Hi, we need a backup energy pack with its own cable for our rack servers. When the mains fails, up to three RAID controllers have to copy their cache to flash. Together they need 12 W at 7.2 V for 50 seconds, and still at the end of the pack's life. I want five years without service in server air of up to 55 °C, which moves past at about 1.5 m/s. After an outage it should be ready again within 4 minutes, from the board's 12 V at 1.2 A at most. We'd build 200,000 a year.

It lies in a clip holder that's already in the chassis and won't change: 139 x 29 x 19.5 mm clear. At the cable end the holder takes a ledge 1.65 mm long and 1.2 high along the bottom edge. Over the first 36 mm it takes only 13.5 mm of depth, except for a foot 8 mm high and 17.5 deep. The cable runs up to 125 mm to a shrouded header on the system board: 2 x 6 ways at 2.0 mm pitch, pins 0.5 mm square and 3.3 to 4 long, shroud 13.6 x 6 inside and 4.8 deep, with two key grooves and two catch holes in its lower wall. A two-wire bus and request and ready lines go through it too. A technician swaps the pack by hand, with the server off. People tug at cables, so a 20 N pull mustn't reach a solder joint. Keep it under 100 grams. It must survive shipping shocks of 100 times gravity, and any plastic in the case or connector has to be UL 94 V-0.

Aim for 15 dollars, built and tested. We have our own board line, harness benches and final assembly. Around us are the usual suppliers: sheet metal, machining, die casting, extrusion, moulding, stamping, plating, welding, potting, die cutting and component distributors.

# The design

**How much energy, and from what**

The controllers take 12 W. With converter losses the store gives about 15 W, so 50 s needs 750 J from worn cells.

The holder's depth decides the cell. With walls of 1.1 mm, 19.5 leaves 17.3 inside, so an 18 mm can doesn't fit and 16 mm is the usual size that does. A plain double-layer capacitor of 16 x 40 holds at most about 50 F at 2.7 V, or ½ x 50 x 2.7² = 182 J, and there is room for two. That fails. A lithium-ion cell has energy to spare, but it would stand fully charged in 55 °C air for five years, which ages it fast. I choose lithium-ion hybrid capacitors, 220 F and 3.8 V each, charged to 3.6 V.

Two cells make 440 F. The cut-off at 2.5 V under load is about 2.63 V at rest, as 6 A meets about 22 milliohm in cells and board, so ½ x 440 x (3.6² - 2.63²) gives about 1,330 J. At the end of life, with 80% of the capacitance and twice the resistance, the cut-off comes at about 2.76 V: ½ x 352 x (3.6² - 2.76²) = 940 J, or 62 s at 15 W. One cell would give less than half of that and miss the 50 s.

In series the cells would halve the current, but they would need balancing parts. The cost aim decides for parallel. The price is about 6 A into the step-up converter at the cut-off.

**Recharging on a limited supply**

From 2.63 to 3.6 V at 2.4 A takes 440 x 0.97 / 2.4 = 178 s. The cells then take up to 3.6 x 2.4 = 8.6 W, which is about 11 W at the plug after losses, or 0.9 A at 12 V.

A separate overcharge guard cuts the charge off at 3.7 V, or 3.65 to 3.75 with its tolerance. That is above the 3.6 V charge and below the cells' 3.8. A guard at 3.85 V would trip too late, and an overcharged cell can vent or burn.

**Fitting cells and board into a stick**

The cans lie end to end in the deep part of the case, with their leads facing each other. The board could stand in the shallow cable end, but that gives only about 36 x 25 mm, or 900 mm². Laid above the cans along the whole case it has about 1,970 mm², so it goes there, at z 20. Above it up to 5.2 mm stay free for parts. Below it the cans are only 0.45 mm away, so all reflowed parts go on top.

Each can is pressed into a silicone bed, 30 x 7 mm, on a polycarbonate film under the board. A shock of 100 times gravity along the case puts 0.015 x 981 = 15 N on a 15 g can, and 15 / 210 = 0.07 MPa on its bed, so the soldered leads are spared. Across the case, cradles back the can and foam fills the 1 mm in front of it. Chamfered stops catch a can whose bond has let go. Their pockets are 43 mm long, for cans of up to 42.

**A case that closes without screws**

A folded steel case would weigh about 53 g even at 0.5 thick, more than half of the limit, and it would need lining. PC-ABS V0 is light and insulates.

Screws running front to back would need bosses between the cans or above the board, where they take room from its parts, and each costs a part and driving time. The cost aim decides for snaps: ten hooks on the back shell catch the edges of windows in the vented shell. They overlap by 0.44 mm. An arm that tapers from 1 to 0.6 is strained by about 2% as it passes, which suits a joint that is closed once. A pry slot allows repair.

The back shell has the neck, foot and part of the ledge that the holder asks for. Its end wall also carries a disc with a 6.4 mm eye, and a small slot.

**Air without a fan**

The pack loses about 3 W for a minute or two. The front has 48 vents of 4.1 x 2 mm, one row above the board and two below. Silicone sleeves cover the cell leads, which stand behind them. A thermistor is bonded to the cell that the converters warm.

**A lead that can be tugged**

Twelve wires of 22 AWG leave the front under a hood. They carry 12 V, backup, ground, the two-wire bus, request and ready. Each goes down through a bare 1.4 mm hole in the board, makes a slack loop and comes up into its solder hole. Silicone stakes the wires in the bare holes. A pull goes through board and vented shell to the hooks, and the loop keeps it off the solder. Cloth tape holds the lead flat at the case and round further on.

The backup current is 12 / 7.2 = 1.7 A, shared by two contacts. The nylon plug has keys, two locking ramps and a rear flange for the fingers.

**Making 200,000 a year**

- Shells and plug are injection moulded. The shells are drawn from the mould at right angles to the broad faces, with 1.1 walls and 0.5 degree of draft inside. Slides free hooks, hood and end features.
- Contacts come from a progressive die, in strip of one thickness, and are then plated.
- Insulators, pads and labels are steel-rule die cut from rolls, so they are flat with rounded corners.
- The board is 1.0 mm FR4, reflowed before the cells go on, since they can't stand the oven.
- Cells, thermistor, wire, sleeving, tape and silicone are bought.

**Order of assembly**

1. Crimp the contacts and push them into the plug.
2. Wind the tape; lace, solder and stake the wires.
3. Stick on the insulators, fit the thermistor, lay the silicone beds, press in the sleeved cells and solder them.
4. Slide this core into the back shell. Stick the foam into the vented shell and press it home.
5. Test, then label.

**Check against the brief**

- **Holder:** overall size met as drawn, at 138.65 x 28.8 x 19.36, with only 0.14 spare in depth for both shells' tolerances. Neck, foot and ledge have the holder's own sizes, with no play, so each must shrink by its moulding tolerance before release; their fit is to be tested on first mouldings.
- **12 W for 50 s at end of life:** the time is met by calculation, 62 s, if the cells age as assumed; the 7.2 V is missed so far, as the rail may dip to about 6.3 V at a sudden full load.
- **Recharge in 4 minutes, 1.2 A:** met by calculation, about 3 minutes and 0.9 A.
- **Five years at 55 °C:** to be tested. In 60 °C air I estimate 65 °C at the warmer cell, which is rated for 70. How far it ages in five years in 55 °C air must be worked out from its maker's life data; if that's past the values assumed above, the cell or its charge voltage must change.
- **Header and reach:** reach met, with about 140 mm from case to plug for the 125 asked. The plug has 0.1 of play a side in the shroud, but the places of the key grooves and catch holes must be asked of the buyer.
- **20 N pull:** to be tested, down to the hooks near the cable.
- **Shock:** bed stress is low; the whole pack is to be tested.
- **Under 100 g:** met. The declared mass is 85 g, and the pieces add up to about 65.
- **V-0:** shells and plug are V0 grades; the rating must be confirmed at their thinnest sections.
- **Swap by hand:** unplug and lift out, without tools; the force that pulls the plug past its ramps is to be tested.
- **15 dollars:** not costed yet; a priced parts list is needed. Parallel cells, snaps and a one-sided board serve it.

Two weak spots stay open. The step-up chip may reach 137 °C at the cut-off in 60 °C air, above the 125 advised for lasting use and below its 150 shutdown; it needs more copper to spread its heat, or a converter with less loss. And a sudden full load may dip the 7.2 V rail to about 6.3 V for a moment. The rail needs more output capacitance, to be worked out from the load step and the converter's response; it takes board area. Both, and the voltage at which the overcharge guard trips, need measuring on first samples.

I haven't carried the added capacitance, the cooler step-up or the smaller neck, foot and ledge into the model below yet, and I won't release the pack without them.

design.py (build123d, millimetres) builds the pieces and their assembly, and ends with product, the parts list, where each made piece names the folder of its shop programs.

FILE: design.py
"""Server cache backup pack: two hybrid capacitor cells and their board in a snapped, vented case, with a 12-way lead."""
from math import copysign, cos, radians, sin, tan

from build123d import *


# Case: x runs from the cable end, y back from the vented face, z up. Pairs are spans (from, to).
LENGTH, HEIGHT, DEPTH = 137, 27.3, 19.36
WALL, DRAFT, PLAY = 1.1, 0.5, 0.1
SEAM = 6.25  # where the shells' rims seat on each other
LEAD_IN = 0.4  # the vented shell's rim is chamfered inside, for the barbs and the hooks' root fillets
FACE_R, BACK_R, INSIDE_R = 0.3, 1, 0.3
STEP, NECK = 36, 13.5  # the case is shallower at the cable end
FOOT_DEPTH, FOOT_HEIGHT = 17.5, 8  # it runs on behind the neck to the step
FOOT_SLOT, FOOT_SLOT_AT = (1.2, 2.6), (15.4, 5.4)
LEDGE, LEDGE_HEIGHT = 1.65, 1.2
BACK_END, FIN, FIN_Y = 135.3, 1, (SEAM, NECK - 1, DEPTH - 1)  # the first fin backs the vented shell's end wall
EYE_AT, EYE_D, DISC_D, DISC_GAP = (8.4, 9.8), 6.4, 13.6, 0.3
HOOD_X, HOOD_RISE, HOOD_RUN = (4.5, 23.7), 1.5, 12
MOUTH_X, MOUTH_SILL, MOUTH_R = (HOOD_X[0] + WALL, HOOD_X[1] - WALL), 22.2, 1.5
PRY_SLOT, PRY_SLOT_AT = (1.8, 1), (2.2, 3.4)
VENT, VENT_X, VENT_PITCH, VENT_Z, VENT_COLUMNS = (4.1, 2), 31, 5.95, (14.6, 18.5, 22.4), 18
TOP_VENTS = [*range(2, 6), *range(8, 12), *range(13, 17)]  # the top row leaves room for the windows
DIMPLES, DIMPLE_D, DIMPLE_DEPTH, PIP_D = [(25.5, 16), (70, 12), (117.5, 12)], 2.2, 0.2, 1.2

# Snaps: a hook of the back shell catches the edge of each window.
SNAP_X, WINDOW_W, WINDOW_H, WINDOW_DEPTH = (36.2, 69.2, 102.2), 5.5, 3, 1.5
WINDOWS = [*[(x - WINDOW_W / 2, x + WINDOW_W / 2) for x in SNAP_X], (132.6, LENGTH + 1)]
CORNER_WINDOW_TOP, CORNER_WINDOW_BOTTOM = (-1, HOOD_X[0] - PLAY), (WALL, 6.5)
HOOK_W, HOOK_T, HOOK_THIN, HOOK_TIP, BARB, BARB_LAND = 3.6, 1, 0.6, 0.2, 0.5, 0.25  # the arm tapers from root to tip
HOOKS = [(1.3, 3.5), *[(x - HOOK_W / 2, x + HOOK_W / 2) for x in SNAP_X], (133.1, BACK_END)]

# Cells, board and what holds them
BOARD_X, BOARD_Y, BOARD_Z, BOARD_T, BOARD_R = (1.5, 133.8), (1.45, 17.9), 20, 1, 0.5
BOARD_STEP, BOARD_NECK = STEP + WALL + 0.5, NECK - WALL - 0.3
WIRE_HOLES_AT, WIRE_HOLE, LACE_HOLES_Y, LACE_HOLE, LOOP_DROP = (12.5, 8.6), 1, 3.9, 1.4, 1.5
LOOP_R, LOOP_Z = 3.6, 10.5  # the wires' slack loops under the board; the outer row lies round the inner
ANCHOR, ANCHOR_R, ANCHOR_AT = (17, 9, 3), 2, (13.5, 6.3)
INSULATOR, BED, PAD = (40, 8, 0.25), (30, 7, 0.2), (30, 4, 1.5)  # the foam is squeezed by a third
CELL_D, CELL_L, CELL_Y, CELL_MIDDLE, CELL_GAP = 16, 40, 10.1, 85, 10
CELL_X = [CELL_MIDDLE + side * (CELL_GAP + CELL_L) / 2 for side in (-1, 1)]
CELL_Z = BOARD_Z - INSULATOR[2] - BED[2] - CELL_D / 2
CAN_R, CRIMP_FROM_END, CRIMP_R, CRIMP_DEPTH = 0.8, 2.2, 0.9, 0.6
LEAD_D, LEAD_PITCH, LEAD_OUT, LEAD_PROUD, LEAD_R, LEAD_HOLE, LEAD_SLEEVE_D = 0.8, 7.5, 2.5, 0.8, 1, 1.1, 1.3
SENSOR_X, SENSOR_PITCH, SENSOR_HOLE, SENSOR_REACH, BEAD_D, BEAD_L, SENSOR_LEAD = 56.5, 2, 0.6, 3, 1.3, 3, 0.3
BEAD_LEAN = 40  # from the top of the cell that the converters warm, away from the vents
RIB_T, RIB_H, RIB_GRIP, SLOT_W, FLARE = 1, 4.5, 1.3, 1.2, 0.4
NECK_RIB_X = (3.5, 23.5)  # they hold the board on both sides of the wires
CRADLE_X = [VENT_X + (column + 0.5) * VENT_PITCH for column in (2, 7, 10, 15)]
CRADLE_R, CRADLE_Y, CRADLE_TOP = 8.6, 15, 19.3  # for a can of up to 16.5 across
CELL_MAX_L, END_PLAY, STOP_H, STOP_CHAMFER = 42, 0.5, 8, (0.5, 1)  # the play at each end of the longest can takes up the scatter of its leads

# Labels
LABEL_X, LABEL_Y, SERIAL_W, FILM, LABEL_R = (36.8, 135), (2.8, 18.2), 8, 0.1, 1

# Plug: x runs from its rear face to its mouth. It fits a shrouded 2.0 mm two-row wire-to-board header,
# with pins 0.5 square and 3.3 to 4 long, and a shroud 4.8 deep with 0.1 of play a side.
PITCH, WAYS = 2, 6
PLUG_L, PLUG_W, PLUG_H, PLUG_R = 8.4, 13.4, 5.8, 0.4
FLANGE_T, FLANGE_SIDE, FLANGE_DROP, EAR_W = 1.2, 0.5, 1, 1.4
PLUG_AT, PLUG_YAW = (98.4, -72.3, PLUG_H / 2 + FLANGE_DROP), -4
LANCE_X, LANCE_W = (2.2, 6.4), 1
CAVITY_W, CAVITY_H, CAVITY_Z, CAVITY_L, PIN_HOLE, FUNNEL = 1.5, 1.7, 1.3, 7.7, 0.7, 0.3
TOOTH, TOOTH_W, TOOTH_L, TOOTH_LAND = 0.35, 0.35, 1.05, 0.15  # two under each lance's tip
KEY, KEY_Y, RAMP, RAMP_X = 0.7, 6.25, 0.5, (4.6, 5.2, 5.4, 6.8)  # the ramps click into the shroud's wall
CAVITY_ROOF = CAVITY_Z + CAVITY_H / 2

# Contact, a channel along the plug's x with its base on z = 0
STRIP, BEND_R, CONTACT_W, CONTACT_H, KEEL_H, CONTACT_PLAY = 0.15, 0.3, 1.4, 1.6, 0.6, 0.02
CONTACT_X, ROOT_X, NOSE_X = (0.2, 7.6), (2.7, 4.05), (7.15, 7.6)
LEAF_L, LEAF_R, LEAF_BEND, TIP_L, TIP_BEND = 2.1, 0.45, 12, 0.3, 48  # 2.1 behind the plug's mouth the pin spreads each leaf by 0.16, with 0.5 N
NOTCH_X, NOTCH_ANGLE, SPINE_W = (LANCE_X[1] - TOOTH_L - PLAY, LANCE_X[1] + PLAY), 75, 0.15  # the teeth's notches reach from the spine so far round the bends
MID_R, BASE_W, WALL_H = BEND_R + STRIP / 2, CONTACT_W - 2 * (BEND_R + STRIP), CONTACT_H - BEND_R - STRIP
# Crimp wings as closed on 22 AWG, round its insulation and its strands: span, rise, mid radius and angle of the curl, and the run after it
WINGS = [((0.2, 1), 0.55, 0.45, 75, 0), ((1.25, 2.45), 0, 0.2, 140, 0.32)]

# Lead, of thin-walled 22 AWG. Each wire has a colour, a net, and a bearing in the round bundle (None in its core); upper row first, from the far side.
WIRE_D, TAPE, BUNDLE_D = 1.2, 0.2, 5.1
WIRES = [("red", "+12V", 162), ("black", "GND", 126), ("red", "+12V", 90), ("blue", "SCL", None), ("white", "SDA", 54), ("red", "BACKUP", 18),
         ("black", "GND", 198), ("red", "BACKUP", 234), ("black", "GND", None), ("yellow", "REQUEST", 270), ("green", "READY", 306), ("black", "GND", 342)]
# Stations of the lead: place, twist, and how round the bundle is
ROUTE = [((12.5, 0, 25.8), 0, 0), ((11.5, -7.5, 22), -10, 0), ((12, -15.5, 16), -25, 0.1), ((14, -25, 11), -30, 0.2), ((17.5, -33.5, 8.5), -15, 0.5),
         ((22, -41, 7), 5, 1), ((28.5, -52.5, 5.5), 40, 1), ((37, -65.5, 4.5), 60, 1), ((50, -73.5, 4), 50, 1), ((64.5, -75.5, 4), 20, 1), ((82, -74.5, 4), 0, 1)]
SLEEVE = [(7.7, 3, 0.3), (7.7, 3.2, 0.6), (7.7, 3.5, 1), (7.6, 3.8, 1), (6.9, 4.5, 0.7), (5.5, 5.5, 0.2)]  # at the first stations: width, thickness, lap
SHORT_BAND, LONG_BAND = 10, 15
BANDS = {6: SHORT_BAND, 8: SHORT_BAND, 10: LONG_BAND}  # by station


def middle(span):
    return (span[0] + span[1]) / 2


def size(span):
    return abs(span[1] - span[0])


def about(centre, width):
    return centre - width / 2, centre + width / 2


def both_edges(span):
    """A span in z at the case's lower edge, and its mirror image at the upper edge."""
    return span, (HEIGHT - span[1], HEIGHT - span[0])


def block(x, y, z, draft=0, mode=Mode.ADD):
    """Extrudes the rectangle x by z from y[0] to y[1], along the shells' pull."""
    plane = Plane((middle(x), y[0], middle(z)), x_dir=(1, 0, 0), z_dir=(0, y[1] - y[0], 0))
    with BuildSketch(plane) as outline:
        Rectangle(size(x), size(z))
    extrude(outline.sketch, size(y), taper=draft, mode=mode)


def prism(x, corners, mode=Mode.ADD):
    """Extrudes a side profile of (y, z) corners over the span x."""
    with BuildSketch(Plane.YZ.offset(x[0])) as profile:
        Polygon(*corners, align=None)
    extrude(profile.sketch, size(x), dir=(1, 0, 0), mode=mode)


def board_slot(x, mouth, floor):
    """Cuts the board's slot through the ribs in the span x, from its flared mouth to its floor."""
    (low, high), throat = about(BOARD_MIDDLE, SLOT_W), mouth + copysign(FLARE, floor - mouth)
    prism(x, [(mouth, low - FLARE), (throat, low), (floor, low), (floor, high), (throat, high), (mouth, high + FLARE)], Mode.SUBTRACT)


BOARD_MIDDLE, INSIDE_Z = BOARD_Z + BOARD_T / 2, (WALL, HEIGHT - WALL)


def front_room():
    """The hollow of the vented shell, round the ribs that grip the board's front edge."""
    with BuildPart() as room:
        block((WALL, LENGTH - WALL), (SEAM, WALL), INSIDE_Z, DRAFT)
        fillet(room.edges().filter_by_position(Axis.Y, 0, SEAM - PLAY), INSIDE_R)
        chamfered = WALL - LEAD_IN
        block((chamfered, LENGTH - chamfered), (SEAM, SEAM - 2 * LEAD_IN), (chamfered, HEIGHT - chamfered), 45)
        with BuildPart(mode=Mode.SUBTRACT):
            for x in (*NECK_RIB_X, *CRADLE_X):
                block(about(x, RIB_T), (WALL, BOARD_Y[0] + RIB_GRIP), about(BOARD_MIDDLE, RIB_H), 2 * DRAFT)
            board_slot((0, LENGTH), BOARD_Y[0] + RIB_GRIP, WALL)
    return room.part


def make_vented_shell():
    with BuildPart() as shell:
        block((0, LENGTH), (SEAM, 0), (0, HEIGHT), DRAFT)
        fillet(shell.edges().group_by(Axis.Y)[0], FACE_R)
        block((-LEDGE, WALL / 2), (SEAM, 0), (0, LEDGE_HEIGHT), DRAFT)
        add(front_room(), mode=Mode.SUBTRACT)
        # Vents and cable mouth
        with BuildSketch(Plane.XZ) as openings:
            with Locations([(VENT_X + column * VENT_PITCH, z) for z in VENT_Z for column in (TOP_VENTS if z == VENT_Z[-1] else range(VENT_COLUMNS))]):
                Rectangle(*VENT)
            with Locations((middle(MOUTH_X), HEIGHT)):
                RectangleRounded(size(MOUTH_X), 2 * (HEIGHT - MOUTH_SILL), MOUTH_R)
        extrude(amount=-WALL, mode=Mode.SUBTRACT)
        # Gap in the top wall for the hood, down past the inside fillet
        block((HOOD_X[0] - 2 * PLAY, HOOD_X[1] + 2 * PLAY), (SEAM, 0), (HEIGHT - WALL - INSIDE_R - PLAY, HEIGHT + 1), DRAFT, Mode.SUBTRACT)
        # Snap windows
        for corner, z in zip((CORNER_WINDOW_BOTTOM, CORNER_WINDOW_TOP), both_edges((-1, WINDOW_H))):
            for x in (corner, *WINDOWS):
                block(x, (0, WINDOW_DEPTH), z, mode=Mode.SUBTRACT)
        with Locations((*PRY_SLOT_AT, HEIGHT)):
            Box(*PRY_SLOT, 3 * WALL, mode=Mode.SUBTRACT)
        # Seat for the back shell's end disc
        with BuildSketch(Plane.YZ):
            with Locations(EYE_AT):
                Circle(DISC_D / 2 + DISC_GAP)
        extrude(amount=2 * WALL, mode=Mode.SUBTRACT)
        # Dimples of the three pin gates
        with BuildSketch(Plane.XZ):
            with Locations(DIMPLES):
                Circle(DIMPLE_D / 2)
                Circle(PIP_D / 2, mode=Mode.SUBTRACT)
        extrude(amount=-DIMPLE_DEPTH, mode=Mode.SUBTRACT)
    return shell.part


def cell_stop(x, height):
    """A stop on the back shell's floor over the span x; its face at x[0] is chamfered to lead the can in."""
    with BuildPart() as stop:
        block(x, (DEPTH - WALL, CRADLE_Y), about(CELL_Z, height), DRAFT)
        top = stop.faces().sort_by(Axis.Y)[0]
        chamfer(top.edges().sort_by_distance((x[0], CRADLE_Y, CELL_Z))[0], *STOP_CHAMFER, reference=top)
    return stop.part


def back_room():
    """The hollow of the back shell and its hood, round the cradles, cell stops, board slots and hook roots"""
    floor, neck_floor = DEPTH - WALL, NECK - WALL
    with BuildPart() as room:
        block((WALL, BACK_END - WALL), (SEAM, neck_floor), INSIDE_Z, DRAFT)
        block((STEP + WALL, BACK_END - WALL), (SEAM, floor), INSIDE_Z, DRAFT)
        block((WALL, STEP + 2 * WALL), (SEAM, FOOT_DEPTH - WALL), (WALL, FOOT_HEIGHT - WALL), DRAFT)
        fillet(room.edges().group_by(Axis.Y)[-1], INSIDE_R)
        with BuildPart(mode=Mode.SUBTRACT):
            for x in CRADLE_X:
                block(about(x, RIB_T), (floor, CRADLE_Y), (0, CRADLE_TOP), DRAFT)
                block(about(x, RIB_T), (floor, BOARD_Y[1] - RIB_GRIP), (0, HEIGHT), DRAFT)
            for x in NECK_RIB_X:
                block(about(x, RIB_T), (neck_floor, BOARD_NECK - RIB_GRIP), (BOARD_Z - RIB_H, HEIGHT), DRAFT)
            board_slot((0, STEP), BOARD_NECK - RIB_GRIP, neck_floor)
            board_slot((STEP, LENGTH), BOARD_Y[1] - RIB_GRIP, floor)
            with BuildSketch(Plane.YZ.offset(STEP)):
                with Locations((CELL_Y + CELL_D / 2 - CRADLE_R, CELL_Z)):
                    Circle(CRADLE_R)
            extrude(amount=LENGTH - STEP, mode=Mode.SUBTRACT)
            # A stop at both ends of each can, on its rim and clear of the vent in its base; the base's stop is a rib on the end wall
            for side, end_wall in ((-1, STEP), (1, BACK_END)):
                bung, base = (CELL_MIDDLE + side * (CELL_GAP / 2 + reach) for reach in (-END_PLAY, CELL_MAX_L + END_PLAY))
                add([cell_stop((bung, bung - side * RIB_T), STOP_H), cell_stop((base, end_wall), RIB_T)])
            lean = (floor - SEAM) * tan(radians(DRAFT))
            for x in [(0, HOOKS[0][1]), *HOOKS[1:]]:  # the corner hooks' roots join the end walls
                for z in both_edges((0, WALL + PLAY + HOOK_T + lean)):
                    block((x[0] - lean, x[1] + lean), (floor, SEAM), z, DRAFT)
    return room.part


def hood_room():
    """The passage for the wires under the hood."""
    with BuildPart() as room:
        under = HEIGHT - WALL
        with BuildSketch(Plane.XZ):
            with Locations((middle(MOUTH_X), under - 1)):
                Rectangle(size(MOUTH_X), 2 * (HOOD_RISE + 2))
        extrude(amount=-HOOD_RUN, taper=DRAFT)
        prism(HOOD_X, [(0, under - 1), (HOOD_RUN, under - 1), (HOOD_RUN, under - PLAY), (0, under + HOOD_RISE)], Mode.INTERSECT)
    return room.part


def make_back_shell():
    lean = tan(radians(2 * DRAFT))
    with BuildPart() as shell:
        with BuildSketch():
            Polygon((0, SEAM), (BACK_END, SEAM), (BACK_END, DEPTH), (STEP + (DEPTH - NECK) * lean, DEPTH), (STEP, NECK), (0, NECK), align=None)
            with Locations([(BACK_END, y) for y in FIN_Y]):
                Rectangle(LENGTH - BACK_END, FIN, align=Align.MIN)
        extrude(amount=HEIGHT)
        fillet(shell.edges().filter_by(Axis.X).group_by(Axis.Y)[-1], BACK_R - PLAY)
        # Foot and ledge, which seat in the server's holder
        prism((0, STEP + WALL), [(NECK, 0), (FOOT_DEPTH, 0), (FOOT_DEPTH, FOOT_HEIGHT - (FOOT_DEPTH - NECK) * lean), (NECK, FOOT_HEIGHT)])
        block((-LEDGE, 0), (SEAM, NECK), (0, LEDGE_HEIGHT))
        # Hood over the cable mouth
        prism(HOOD_X, [(0, HEIGHT - WALL + PLAY), (SEAM, HEIGHT - WALL), (HOOD_RUN, HEIGHT - WALL), (HOOD_RUN, HEIGHT), (0, HEIGHT + HOOD_RISE)])
        fillet(shell.edges().filter_by_position(Axis.Z, HEIGHT + PLAY, HEIGHT + HOOD_RISE - PLAY).filter_by(lambda edge: edge.length > HOOD_RUN), FACE_R)
        # End disc
        with BuildPart():
            block((-1, WALL), (SEAM, 0), (0, HEIGHT), DRAFT)
            with BuildSketch(Plane.YZ):
                with Locations(EYE_AT):
                    Circle(DISC_D / 2)
            extrude(amount=WALL, mode=Mode.INTERSECT)
        add([back_room(), hood_room()], mode=Mode.SUBTRACT)
        # Hooks
        catch, root = WINDOW_DEPTH - PLAY, WALL + PLAY
        with BuildPart():
            for x in HOOKS:
                block(x, (SEAM, 0), (0, WINDOW_H), DRAFT)
            with BuildSketch(Plane.YZ) as side:
                Polygon((SEAM, root), (SEAM, 0), (SEAM + WALL, 0), (SEAM, root + HOOK_T), (HOOK_TIP, root + HOOK_THIN), (HOOK_TIP, root + PLAY),
                        (catch - BARB_LAND, root - BARB), (catch, root - BARB), (catch, root), align=None)
                fillet(side.vertices().sort_by_distance((SEAM, root, 0))[0], LEAD_IN)
            extrude(amount=LENGTH, dir=(1, 0, 0), mode=Mode.INTERSECT)
            mirror(about=Plane.XY.offset(HEIGHT / 2))
        # Eye and slot in the end wall
        with BuildSketch(Plane.YZ):
            with Locations(EYE_AT):
                Circle(EYE_D / 2)
            with Locations(FOOT_SLOT_AT):
                SlotOverall(*FOOT_SLOT[::-1], rotation=90)
        extrude(amount=WALL + 2 * PLAY, mode=Mode.SUBTRACT)
    return shell.part


def way(k):
    """Wire k's place in two rows of six, in pitches: toward the near side, and up."""
    return k % WAYS - (WAYS - 1) / 2, 0.5 - k // WAYS


def wire_hole(k):
    """Where wire k is soldered into the board, from below."""
    near, up = way(k)
    return WIRE_HOLES_AT[0] - near * PITCH, WIRE_HOLES_AT[1] - up * PITCH


def lace_hole(k):
    """Where wire k is laced down through the board, which so takes a pull off the solder and hands it to the ribs."""
    return wire_hole(k)[0], LACE_HOLES_Y + way(k)[1] * PITCH


# The cells have one lead form and face each other, so their plus holes lie on opposite sides of the board.
CELLS = [Location((x, CELL_Y, CELL_Z), (0, 0, turn)) for x, turn in zip(CELL_X, (0, 180))]
PLUS, MINUS = (Pos(CELL_L / 2, y) for y in about(0, LEAD_PITCH))
LEAD_HOLES = [[tuple((place * pole * Pos(LEAD_OUT, 0)).position)[:2] for pole in (PLUS, MINUS)] for place in CELLS]
BEAD_AT = Vector(SENSOR_X, CELL_Y, CELL_Z) + Vector(0, 0, (CELL_D + BEAD_D) / 2).rotate(Axis.X, -BEAD_LEAN)
WIRE_HOLES, LACE_HOLES = ([hole(k) for k in range(len(WIRES))] for hole in (wire_hole, lace_hole))
SENSOR_HOLES = [(SENSOR_X, y) for y in about(BEAD_AT.Y, SENSOR_PITCH)]
BOARD_CORNERS = [(BOARD_X[0], BOARD_Y[0]), (BOARD_X[1], BOARD_Y[0]), (BOARD_X[1], BOARD_Y[1]), (BOARD_STEP, BOARD_Y[1]), (BOARD_STEP, BOARD_NECK), (BOARD_X[0], BOARD_NECK)]


def make_board():
    with BuildPart() as board:
        with BuildSketch() as outline:
            Polygon(*BOARD_CORNERS, align=None)
            fillet(outline.vertices(), BOARD_R)
            for holes, d in ((WIRE_HOLES, WIRE_HOLE), (LACE_HOLES, LACE_HOLE), (sum(LEAD_HOLES, []), LEAD_HOLE), (SENSOR_HOLES, SENSOR_HOLE)):
                with Locations(holes):
                    Circle(d / 2, mode=Mode.SUBTRACT)
        extrude(amount=BOARD_T)
    return board.part


def lead(corners, radius, d, mode=Mode.ADD):
    """Sweeps a round lead along a bent path."""
    with BuildLine() as path:
        FilletPolyline(*corners, radius=radius)
    with BuildSketch(Plane(path.line @ 0, z_dir=path.line % 0)) as section:
        Circle(d / 2)
    sweep(section.sketch, path.line, mode=mode)


def lead_path(top):
    """A cell's lead, from the bung and up to the height top."""
    return [Pos(0, 0, 0), Pos(LEAD_OUT, 0, 0), Pos(LEAD_OUT, 0, top - CELL_Z)]


def make_cell():
    """A sleeved can about the x axis, with a crimp bead behind its bung and its leads bent up."""
    with BuildPart() as cell:
        with BuildSketch() as half:
            Rectangle(CELL_L, CELL_D / 2, align=(Align.CENTER, Align.MIN))
            fillet(half.vertices().group_by(Axis.Y)[-1], CAN_R)
            with Locations((CELL_L / 2 - CRIMP_FROM_END, CELL_D / 2 + CRIMP_R - CRIMP_DEPTH)):
                Circle(CRIMP_R, mode=Mode.SUBTRACT)
        revolve(axis=Axis.X)
        for pole in (PLUS, MINUS):
            lead([(pole * corner).position for corner in lead_path(BOARD_Z + BOARD_T + LEAD_PROUD)], LEAD_R, LEAD_D)
    return cell.part


def make_lead_sleeve():
    """Covers a cell's lead from bung to board, where it stands behind the vents."""
    with BuildPart() as sleeve:
        for d, mode in ((LEAD_SLEEVE_D, Mode.ADD), (LEAD_D, Mode.SUBTRACT)):
            lead([corner.position for corner in lead_path(BOARD_Z)], LEAD_R, d, mode)
    return sleeve.part


def make_cell_bed():
    """A stripe of adhesive on the insulator, into which the can is pressed before its leads are soldered; the origin is the cell's."""
    with BuildPart() as bed:
        with Locations((0, 0, CELL_D / 2 + BED[2])):
            Box(*BED[:2], CELL_D / 2, align=(Align.CENTER, Align.CENTER, Align.MAX))
        Cylinder(CELL_D / 2, CELL_L, rotation=(0, 90, 0), mode=Mode.SUBTRACT)
    return bed.part

def make_thermistor():
    """An epoxy bead that lies on the cell; the origin is under its holes, at the bead's height."""
    top = BOARD_Z + BOARD_T + LEAD_PROUD - BEAD_AT.Z
    with BuildPart() as sensor:
        with Locations((-SENSOR_REACH - BEAD_L / 2, 0, 0)):
            Cylinder(BEAD_D / 2, BEAD_L, rotation=(0, 90, 0))
        fillet(sensor.edges().filter_by(GeomType.CIRCLE), BEAD_D / 4)
        for y in about(0, SENSOR_PITCH):
            lead([(-SENSOR_REACH - BEAD_L / 6, y / 5, 0), (0, y, BEAD_D / 2), (0, y, top)], SENSOR_LEAD, SENSOR_LEAD)
    return sensor.part

def die_cut(length, width, thickness):
    with BuildPart() as piece:
        with BuildSketch():
            RectangleRounded(length, width, LABEL_R)
        extrude(amount=thickness)
    return piece.part


def make_rating_label():
    return die_cut(size(LABEL_X), size(LABEL_Y), FILM)


def make_serial_label():
    return die_cut(SERIAL_W, size(LABEL_Y), FILM)


def make_insulator():
    return die_cut(*INSULATOR)


def make_cell_pad():
    return die_cut(*PAD)


def make_anchor():
    """A bead of silicone that stakes the wires in their lacing holes and covers their solder joints."""
    with BuildPart() as anchor:
        Box(*ANCHOR, align=(Align.CENTER, Align.CENTER, Align.MIN))
        fillet(anchor.edges().filter_by_position(Axis.Z, PLAY, ANCHOR[2]), ANCHOR_R)
    return anchor.part


def plug_cavities():
    """The contacts' cavities and pin holes, from the plug's rear face, round the lances' teeth"""
    with BuildPart() as cavities:
        with BuildSketch(Plane.YZ):
            with GridLocations(PITCH, 2 * CAVITY_Z, WAYS, 2):
                Rectangle(CAVITY_W, CAVITY_H)
        extrude(amount=CAVITY_L)
        with BuildSketch(Plane.YZ):
            with GridLocations(PITCH, 2 * CAVITY_Z, WAYS, 2):
                Rectangle(CAVITY_W + 2 * PLAY, CAVITY_H + 2 * PLAY)
        extrude(amount=2 * PLAY, taper=30)
        with BuildSketch(Plane.YZ.offset(CAVITY_L)):
            with GridLocations(PITCH, PITCH, WAYS, 2):
                Rectangle(PIN_HOLE, PIN_HOLE)
        extrude(amount=PLUG_L - CAVITY_L - FUNNEL)
        catch, tip = LANCE_X[1], CAVITY_ROOF - TOOTH
        with BuildPart(mode=Mode.SUBTRACT):
            with BuildSketch(*[Plane.XZ.offset(y) for k in range(WAYS) for y in about(way(k)[0] * PITCH, LANCE_W - TOOTH_W)]):
                Polygon((catch - TOOTH_L, CAVITY_ROOF), (catch - TOOTH_LAND, tip), (catch, tip), (catch, CAVITY_ROOF), align=None)
                mirror(about=Plane.XZ)
            extrude(amount=TOOTH_W / 2, both=True)
    return cavities.part


def make_plug_housing():
    with BuildPart() as plug:
        with BuildSketch(Plane.YZ):
            with Locations((0, -FLANGE_DROP / 2)):
                RectangleRounded(PLUG_W + 2 * FLANGE_SIDE, PLUG_H + FLANGE_DROP, PLUG_R)
            with Locations((0, -PLUG_H / 2 - FLANGE_DROP)):
                Rectangle(PLUG_W + 2 * (FLANGE_SIDE - EAR_W), 2 * FLANGE_DROP, mode=Mode.SUBTRACT)
        extrude(amount=FLANGE_T)
        with BuildSketch(Plane.YZ.offset(FLANGE_T)):
            RectangleRounded(PLUG_W, PLUG_H, PLUG_R)
        extrude(amount=PLUG_L - FLANGE_T, taper=DRAFT)
        # Keys and locking ramps underneath
        with BuildSketch(Plane.YZ.offset(FLANGE_T)):
            with Locations([(y, -PLUG_H / 2) for y in (-KEY_Y, KEY_Y)]):
                Rectangle(KEY, 2 * KEY)
        extrude(amount=PLUG_L - 2 * FLANGE_T, taper=DRAFT)
        with BuildSketch(*[Plane.XZ.offset(y) for y in (-PITCH, PITCH)]):
            Polygon(*[(x, -PLUG_H / 2 - rise) for x, rise in zip(RAMP_X, (-PLAY, RAMP, RAMP, -PLAY))], align=None)
        extrude(amount=(PITCH - CAVITY_W) / 2, both=True)
        add(plug_cavities(), mode=Mode.SUBTRACT)
        # Funnels for the header's pins
        with BuildSketch(Plane.YZ.offset(PLUG_L)):
            with GridLocations(PITCH, PITCH, WAYS, 2):
                Rectangle(PIN_HOLE + 2 * FUNNEL, PIN_HOLE + 2 * FUNNEL)
        extrude(amount=-FUNNEL, taper=45, mode=Mode.SUBTRACT)
        # A slit frees a lance in each cavity's outer wall, and a window lies before its teeth
        slit = (CAVITY_W - LANCE_W) / 2
        for side in (-1, 1):
            with BuildSketch(Plane.XY.offset(side * CAVITY_ROOF)):
                for x, width, mode in (((LANCE_X[0], LANCE_X[1] + slit), CAVITY_W, Mode.ADD), (LANCE_X, LANCE_W, Mode.SUBTRACT), ((LANCE_X[1], CAVITY_L), LANCE_W, Mode.ADD)):
                    with Locations((middle(x), 0)), GridLocations(0, PITCH, 1, WAYS):
                        Rectangle(size(x), width, mode=mode)
            extrude(amount=side * (PLUG_H / 2 - CAVITY_ROOF), mode=Mode.SUBTRACT)
    return plug.part


def strips(plane, start, heading, steps, width):
    """Extrudes a bent strip and its mirror image; each step of its middle line is a straight run, then a bend's radius and angle."""
    with BuildSketch(plane) as section:
        with BuildLine():
            point, heading = Vector(start), Vector(heading)
            for run, radius, angle in steps:
                if run:
                    point = Line(point, point + run * heading) @ 1
                if angle:
                    bend = JernArc(point, heading, radius, angle)
                    point, heading = bend @ 1, bend % 1
        trace(line_width=STRIP)
        mirror(about=Plane.YZ)
    extrude(section.sketch, width, dir=plane.z_dir)


def open_wing(rise, radius, angle, run):
    """How far a crimp wing stands above the channel's bend before it is closed."""
    return rise + radius * radians(angle) + run


def make_contact(crimped=True):
    """A channel that fills its cavity: two pairs of crimp wings, twin leaves that grip the pin between them, and a nose that guards their tips."""
    bent = BEND_R + STRIP
    walls = [(x, [(rise, radius, angle), (run, 0, 0)] if crimped else [(open_wing(rise, radius, angle, run), 0, 0)]) for x, rise, radius, angle, run in WINGS]
    walls += [(x, [(KEEL_H - bent, 0, 0)]) for x in ((WINGS[0][0][1], WINGS[1][0][0]), (WINGS[1][0][1], CONTACT_X[1]))]
    walls += [(x, [(WALL_H, 0, 0)]) for x in (ROOT_X, NOSE_X)]
    with BuildPart() as contact:
        for x, steps in walls:
            strips(Plane.YZ.offset(x[0]), (0, STRIP / 2), (1, 0), [(BASE_W / 2, MID_R, 90), *steps], size(x))
        leaf = [(0, LEAF_R + STRIP / 2, LEAF_BEND), (LEAF_L, LEAF_R + STRIP / 2, -TIP_BEND), (TIP_L, 0, 0)]
        strips(Plane((ROOT_X[1], 0, KEEL_H + STRIP), x_dir=(0, -1, 0)), ((CONTACT_W - STRIP) / 2, 0), (0, 1), leaf, CONTACT_H - KEEL_H - STRIP)
        notch = [(SPINE_W / 2, 0), (BASE_W / 2 + bent * tan(radians(NOTCH_ANGLE)), 0), (BASE_W / 2, bent), (SPINE_W / 2, bent)]
        for hand in (-1, 1):
            prism(NOTCH_X, [(hand * y, z) for y, z in notch], Mode.SUBTRACT)
    return contact.part


def station(k):
    """The plane across the lead at station k: z along the lead, x to its near side, y down."""
    places = [Vector(*WIRE_HOLES_AT, ROUTE[0][0][2]), *[Vector(place) for place, _, _ in ROUTE], Vector(PLUG_AT)]
    heading = places[k + 2] - places[k]
    return Plane(places[k + 1], x_dir=heading.cross(Vector(0, 0, 1)), z_dir=heading) * Rot(0, 0, -ROUTE[k][1])


def make_sleeve():
    """Cloth tape wound over the first third of the lead: flat at the case, round at its end, its lap standing out on the near side."""
    with BuildPart() as sleeve:
        for k, (width, _, lap) in enumerate(SLEEVE):
            with BuildSketch(station(0).inverse() * station(k)):
                with Locations((width / 2 - 2 * TAPE, 0)):
                    RectangleRounded(lap + 2 * TAPE, 3 * TAPE, TAPE, align=(Align.MIN, Align.CENTER))
        loft()
        for inset, mode in ((0, Mode.ADD), (TAPE, Mode.SUBTRACT)):
            for k, (width, thickness, _) in enumerate(SLEEVE):
                with BuildSketch(station(0).inverse() * station(k)):
                    RectangleRounded(width - 2 * inset, thickness - 2 * inset, thickness * (0.3 + 0.19 * ROUTE[k][2]) - inset)
            loft(mode=mode)
    return sleeve.part


def make_band(length):
    with BuildPart() as band:
        with BuildSketch():
            Circle(BUNDLE_D / 2 + TAPE)
            Circle(BUNDLE_D / 2, mode=Mode.SUBTRACT)
        extrude(amount=length / 2, both=True)
    return band.part


PLUG = Location(PLUG_AT, (0, 0, PLUG_YAW))


def contact_place(k):
    near, up = way(k)
    return PLUG * Pos(0, -near * PITCH, 2 * up * (CAVITY_ROOF - CONTACT_PLAY)) * Rot(180 if up > 0 else 0, 0, 0)


def wire(k):
    """Wire k, from its solder joint round a loop and through its lacing hole, sleeve and bands to its crimp."""
    colour, _, bearing = WIRES[k]
    flat, ring = Vector(way(k)) * WIRE_D, (BUNDLE_D - WIRE_D) / 2
    bundled = Vector(way(k)[0] * WIRE_D, 0) if bearing is None else Vector(cos(radians(bearing)), sin(radians(bearing))) * ring
    (x, soldered), (_, laced), loop = wire_hole(k), lace_hole(k), BOARD_Z - LOOP_DROP
    y, radius = NECK / 2, LOOP_R + k // WAYS * WIRE_D
    points = [((x, soldered, BOARD_Z), (0, 0, -1)), ((x, soldered, loop), (0, 0, -1)),
              ((x, y + radius, LOOP_Z), (0, 0, -1)), ((x, y, LOOP_Z - radius), (0, -1, 0)), ((x, y - radius, LOOP_Z), (0, 0, 1)),
              ((x, laced, loop), (0, 0, 1)), ((x, laced, BOARD_Z + BOARD_T), (0, 0, 1))]
    for n, (_, _, roundness) in enumerate(ROUTE):
        spot = flat + (bundled - flat) * roundness
        for along in about(0, BANDS[n]) if n in BANDS else (0,):
            points.append(((station(n) * Pos(spot.X, -spot.Y, along)).position, Plane(station(n)).z_dir))
    for x in (0, WINGS[1][0][0]):
        points.append(((contact_place(k) * Pos(x, 0, STRIP + WIRE_D / 2)).position, Plane(PLUG).x_dir))
    return {"d": WIRE_D, "finish": f"{colour} plastic", "through": [["frame", list(place), list(heading)] for place, heading in points]}


if __name__ == "__main__":
    cell, lead_sleeve, bed, insulator, pad = make_cell(), make_lead_sleeve(), make_cell_bed(), make_insulator(), make_cell_pad()
    contact, band = make_contact(), make_band(SHORT_BAND)
    assembly = Compound(children=[
        Location() * make_back_shell(),  # Back shell-1
        Location() * make_vented_shell(),  # Vented shell-1
        Location((0, 0, BOARD_Z)) * make_board(),  # Control board-1
        *[place * cell for place in CELLS],  # Cell
        *[place * pole * lead_sleeve for place in CELLS for pole in (PLUS, MINUS)],  # Lead sleeve
        *[place * bed for place in CELLS],  # Cell bed
        Location(BEAD_AT) * make_thermistor(),  # Thermistor-1
        *[Location((x, CELL_Y, BOARD_Z - INSULATOR[2])) * insulator for x in CELL_X],  # Insulator
        *[Location((x, WALL, CELL_Z), (-90, 0, 0)) * pad for x in CELL_X],  # Cell pad
        Location((*ANCHOR_AT, BOARD_Z + BOARD_T)) * make_anchor(),  # Cable anchor-1
        Location((middle(LABEL_X), middle(LABEL_Y), HEIGHT)) * make_rating_label(),  # Rating label-1
        Location((LABEL_X[0] + SERIAL_W / 2, middle(LABEL_Y), HEIGHT + FILM)) * make_serial_label(),  # Serial label-1
        station(0) * make_sleeve(),  # Sleeve-1
        *[station(k) * band for k in BANDS if BANDS[k] == SHORT_BAND],  # Tape band
        station(max(BANDS)) * make_band(LONG_BAND),  # Long tape band-1
        PLUG * make_plug_housing(),  # Plug housing-1
        *[contact_place(k) * contact for k in range(len(WIRES))],  # Contact
    ])

    contacts = [f"Contact-{k + 1}" for k in range(len(WIRES))]
    rear = list(-Plane(PLUG).x_dir)
    product = {
        "name": "Server cache backup pack with cable",
        "yearly": 200000,
        "part_of": "server",
        "pieces": {
            "Back shell": {"folder": "back_shell", "material": "PC-ABS V0", "finish": "#2c2c2e plastic"},
            "Vented shell": {"folder": "vented_shell", "material": "PC-ABS V0", "finish": "#2c2c2e plastic"},
            "Control board": {"folder": "control_board", "material": "FR4", "finish": "black plastic"},
            "Cell": {"bought": f"lithium-ion hybrid capacitor cell 220 F 3.8 V, ESR 35 milliohm, 16 x 40 ({CELL_MAX_L} long at most), radial leads", "material": "aluminium", "finish": "#18181c plastic", "grams": 15},
            "Lead sleeve": {"bought": "silicone sleeving 0.8 x 1.3", "material": "silicone", "finish": "black rubber", "grams": 0.01},
            "Cell bed": {"bought": "neutral-cure silicone adhesive", "material": "silicone", "finish": "#707070 rubber", "grams": 0.1},
            "Thermistor": {"bought": "NTC bead thermistor 10k, leaded", "finish": "black plastic", "grams": 0.02},
            "Insulator": {"folder": "insulator", "material": "PC V0", "finish": "black plastic"},
            "Cell pad": {"folder": "cell_pad", "material": "foam", "finish": "black foam"},
            "Cable anchor": {"bought": "neutral-cure silicone adhesive", "material": "silicone", "finish": "#707070 rubber", "grams": 0.5},
            "Rating label": {"folder": "rating_label", "material": "PET", "finish": "#343436 plastic"},
            "Serial label": {"folder": "serial_label", "material": "PET", "finish": "white plastic"},
            "Sleeve": {"bought": "cloth harness tape 19 wide", "material": "fabric", "finish": "black fabric", "grams": 0.6},
            "Tape band": {"bought": "cloth harness tape 10 wide", "material": "fabric", "finish": "black fabric", "grams": 0.1},
            "Long tape band": {"bought": "cloth harness tape 15 wide", "material": "fabric", "finish": "black fabric", "grams": 0.1},
            "Plug housing": {"folder": "plug_housing", "material": "PA6 V0", "finish": "white plastic"},
            "Contact": {"folder": "contact", "material": "phosphor bronze", "finish": "gold", "flexible": True, "set": True},
        },
        "bodies": {"frame": []},
        # The wires are also soldered into the board and crimped in the contacts, and sleeve and bands stick to them
        "joins": [
            ["Vented shell-1", "Back shell-1", "snap"],
            *[[copy, "Control board-1", "solder"] for copy in ("Cell-1", "Cell-2", "Thermistor-1")],
            *[[copy, "Control board-1", "glue"] for copy in ("Insulator-1", "Insulator-2", "Cable anchor-1")],
            *[[copy, "Vented shell-1", "glue"] for copy in ("Cell pad-1", "Cell pad-2")],
            *[[f"Cell bed-{n}", f"{piece}-{n}", "glue"] for n in (1, 2) for piece in ("Cell", "Insulator")],
            ["Thermistor-1", "Cell-1", "glue"],
            *[["Rating label-1", copy, "glue"] for copy in ("Back shell-1", "Vented shell-1")],
            ["Serial label-1", "Rating label-1", "glue"],
            *[[copy, "Plug housing-1", "snap"] for copy in contacts],
        ],
        "cables": [wire(k) for k in range(len(WIRES))],  # their stripped ends run on through the board and the crimp barrels
        "order": [
            {"group": "plug", "steps": [{"put": ["Plug housing-1"]}, {"put": contacts, "from": rear, "travel": 10}]},
            *[{"group": f"cell {n}", "steps": [{"put": [f"Cell-{n}"]}, {"put": [f"Lead sleeve-{2 * n - 1}", f"Lead sleeve-{2 * n}"], "in_place": "threaded"}]} for n in (1, 2)],
            {"group": "core", "steps": [
                {"put": ["Control board-1"]},
                {"put": ["@plug"], "from": [0, 0, 1], "travel": 10},
                {"put": ["Sleeve-1", "Tape band-1", "Tape band-2", "Long tape band-1"], "in_place": "wound"},
                {"put": ["Cable anchor-1"], "in_place": "poured"},
                {"put": ["Insulator-1", "Insulator-2"], "from": [0, 0, -1], "travel": 5},
                {"put": ["Thermistor-1"], "from": [0, 0, -1], "travel": 8},
                {"put": ["Cell bed-1", "Cell bed-2"], "in_place": "poured"},
                *[{"put": [f"@cell {n}"], "from": [0, 0, -1], "travel": 10} for n in (1, 2)]]},
            {"group": "front", "steps": [{"put": ["Vented shell-1"]}, {"put": ["Cell pad-1", "Cell pad-2"], "from": [0, 1, 0], "travel": 10}]},
            {"put": ["Back shell-1"]},
            {"put": ["@core"], "from": [0, -1, 0], "travel": 25},
            {"put": ["@front"], "from": [0, -1, 0], "travel": 12},
            {"put": ["Rating label-1"], "from": [0, 0, 1], "travel": 5},
            {"put": ["Serial label-1"], "from": [0, 0, 1], "travel": 5},
        ],
        # 440 F gives 1,320 J from 3.6 V to the cut-off at 2.5 V under load: 12 W at 7.2 V for 88 s after losses, 62 s at the cells' end of life.
        # The recharge at 2.4 A takes 3 minutes after a backup.
        # The server's clip holder, to its maker's own sizes, keeps the pack; it is unplugged and lifted out by hand.
        "spec": {"size": [LENGTH + LEDGE, None, HEIGHT + HOOD_RISE], "grams": 85, "volts": 12, "watts": 12,
                 "swap": {"pull": [0, 0, 1], "grip": "Back shell-1", "tools": False},
                 "air": {"in": [0, -1, 0], "watts": 3, "rise": 15}},  # the server's air sweeps along the case, and in and out at the one vented face
    }
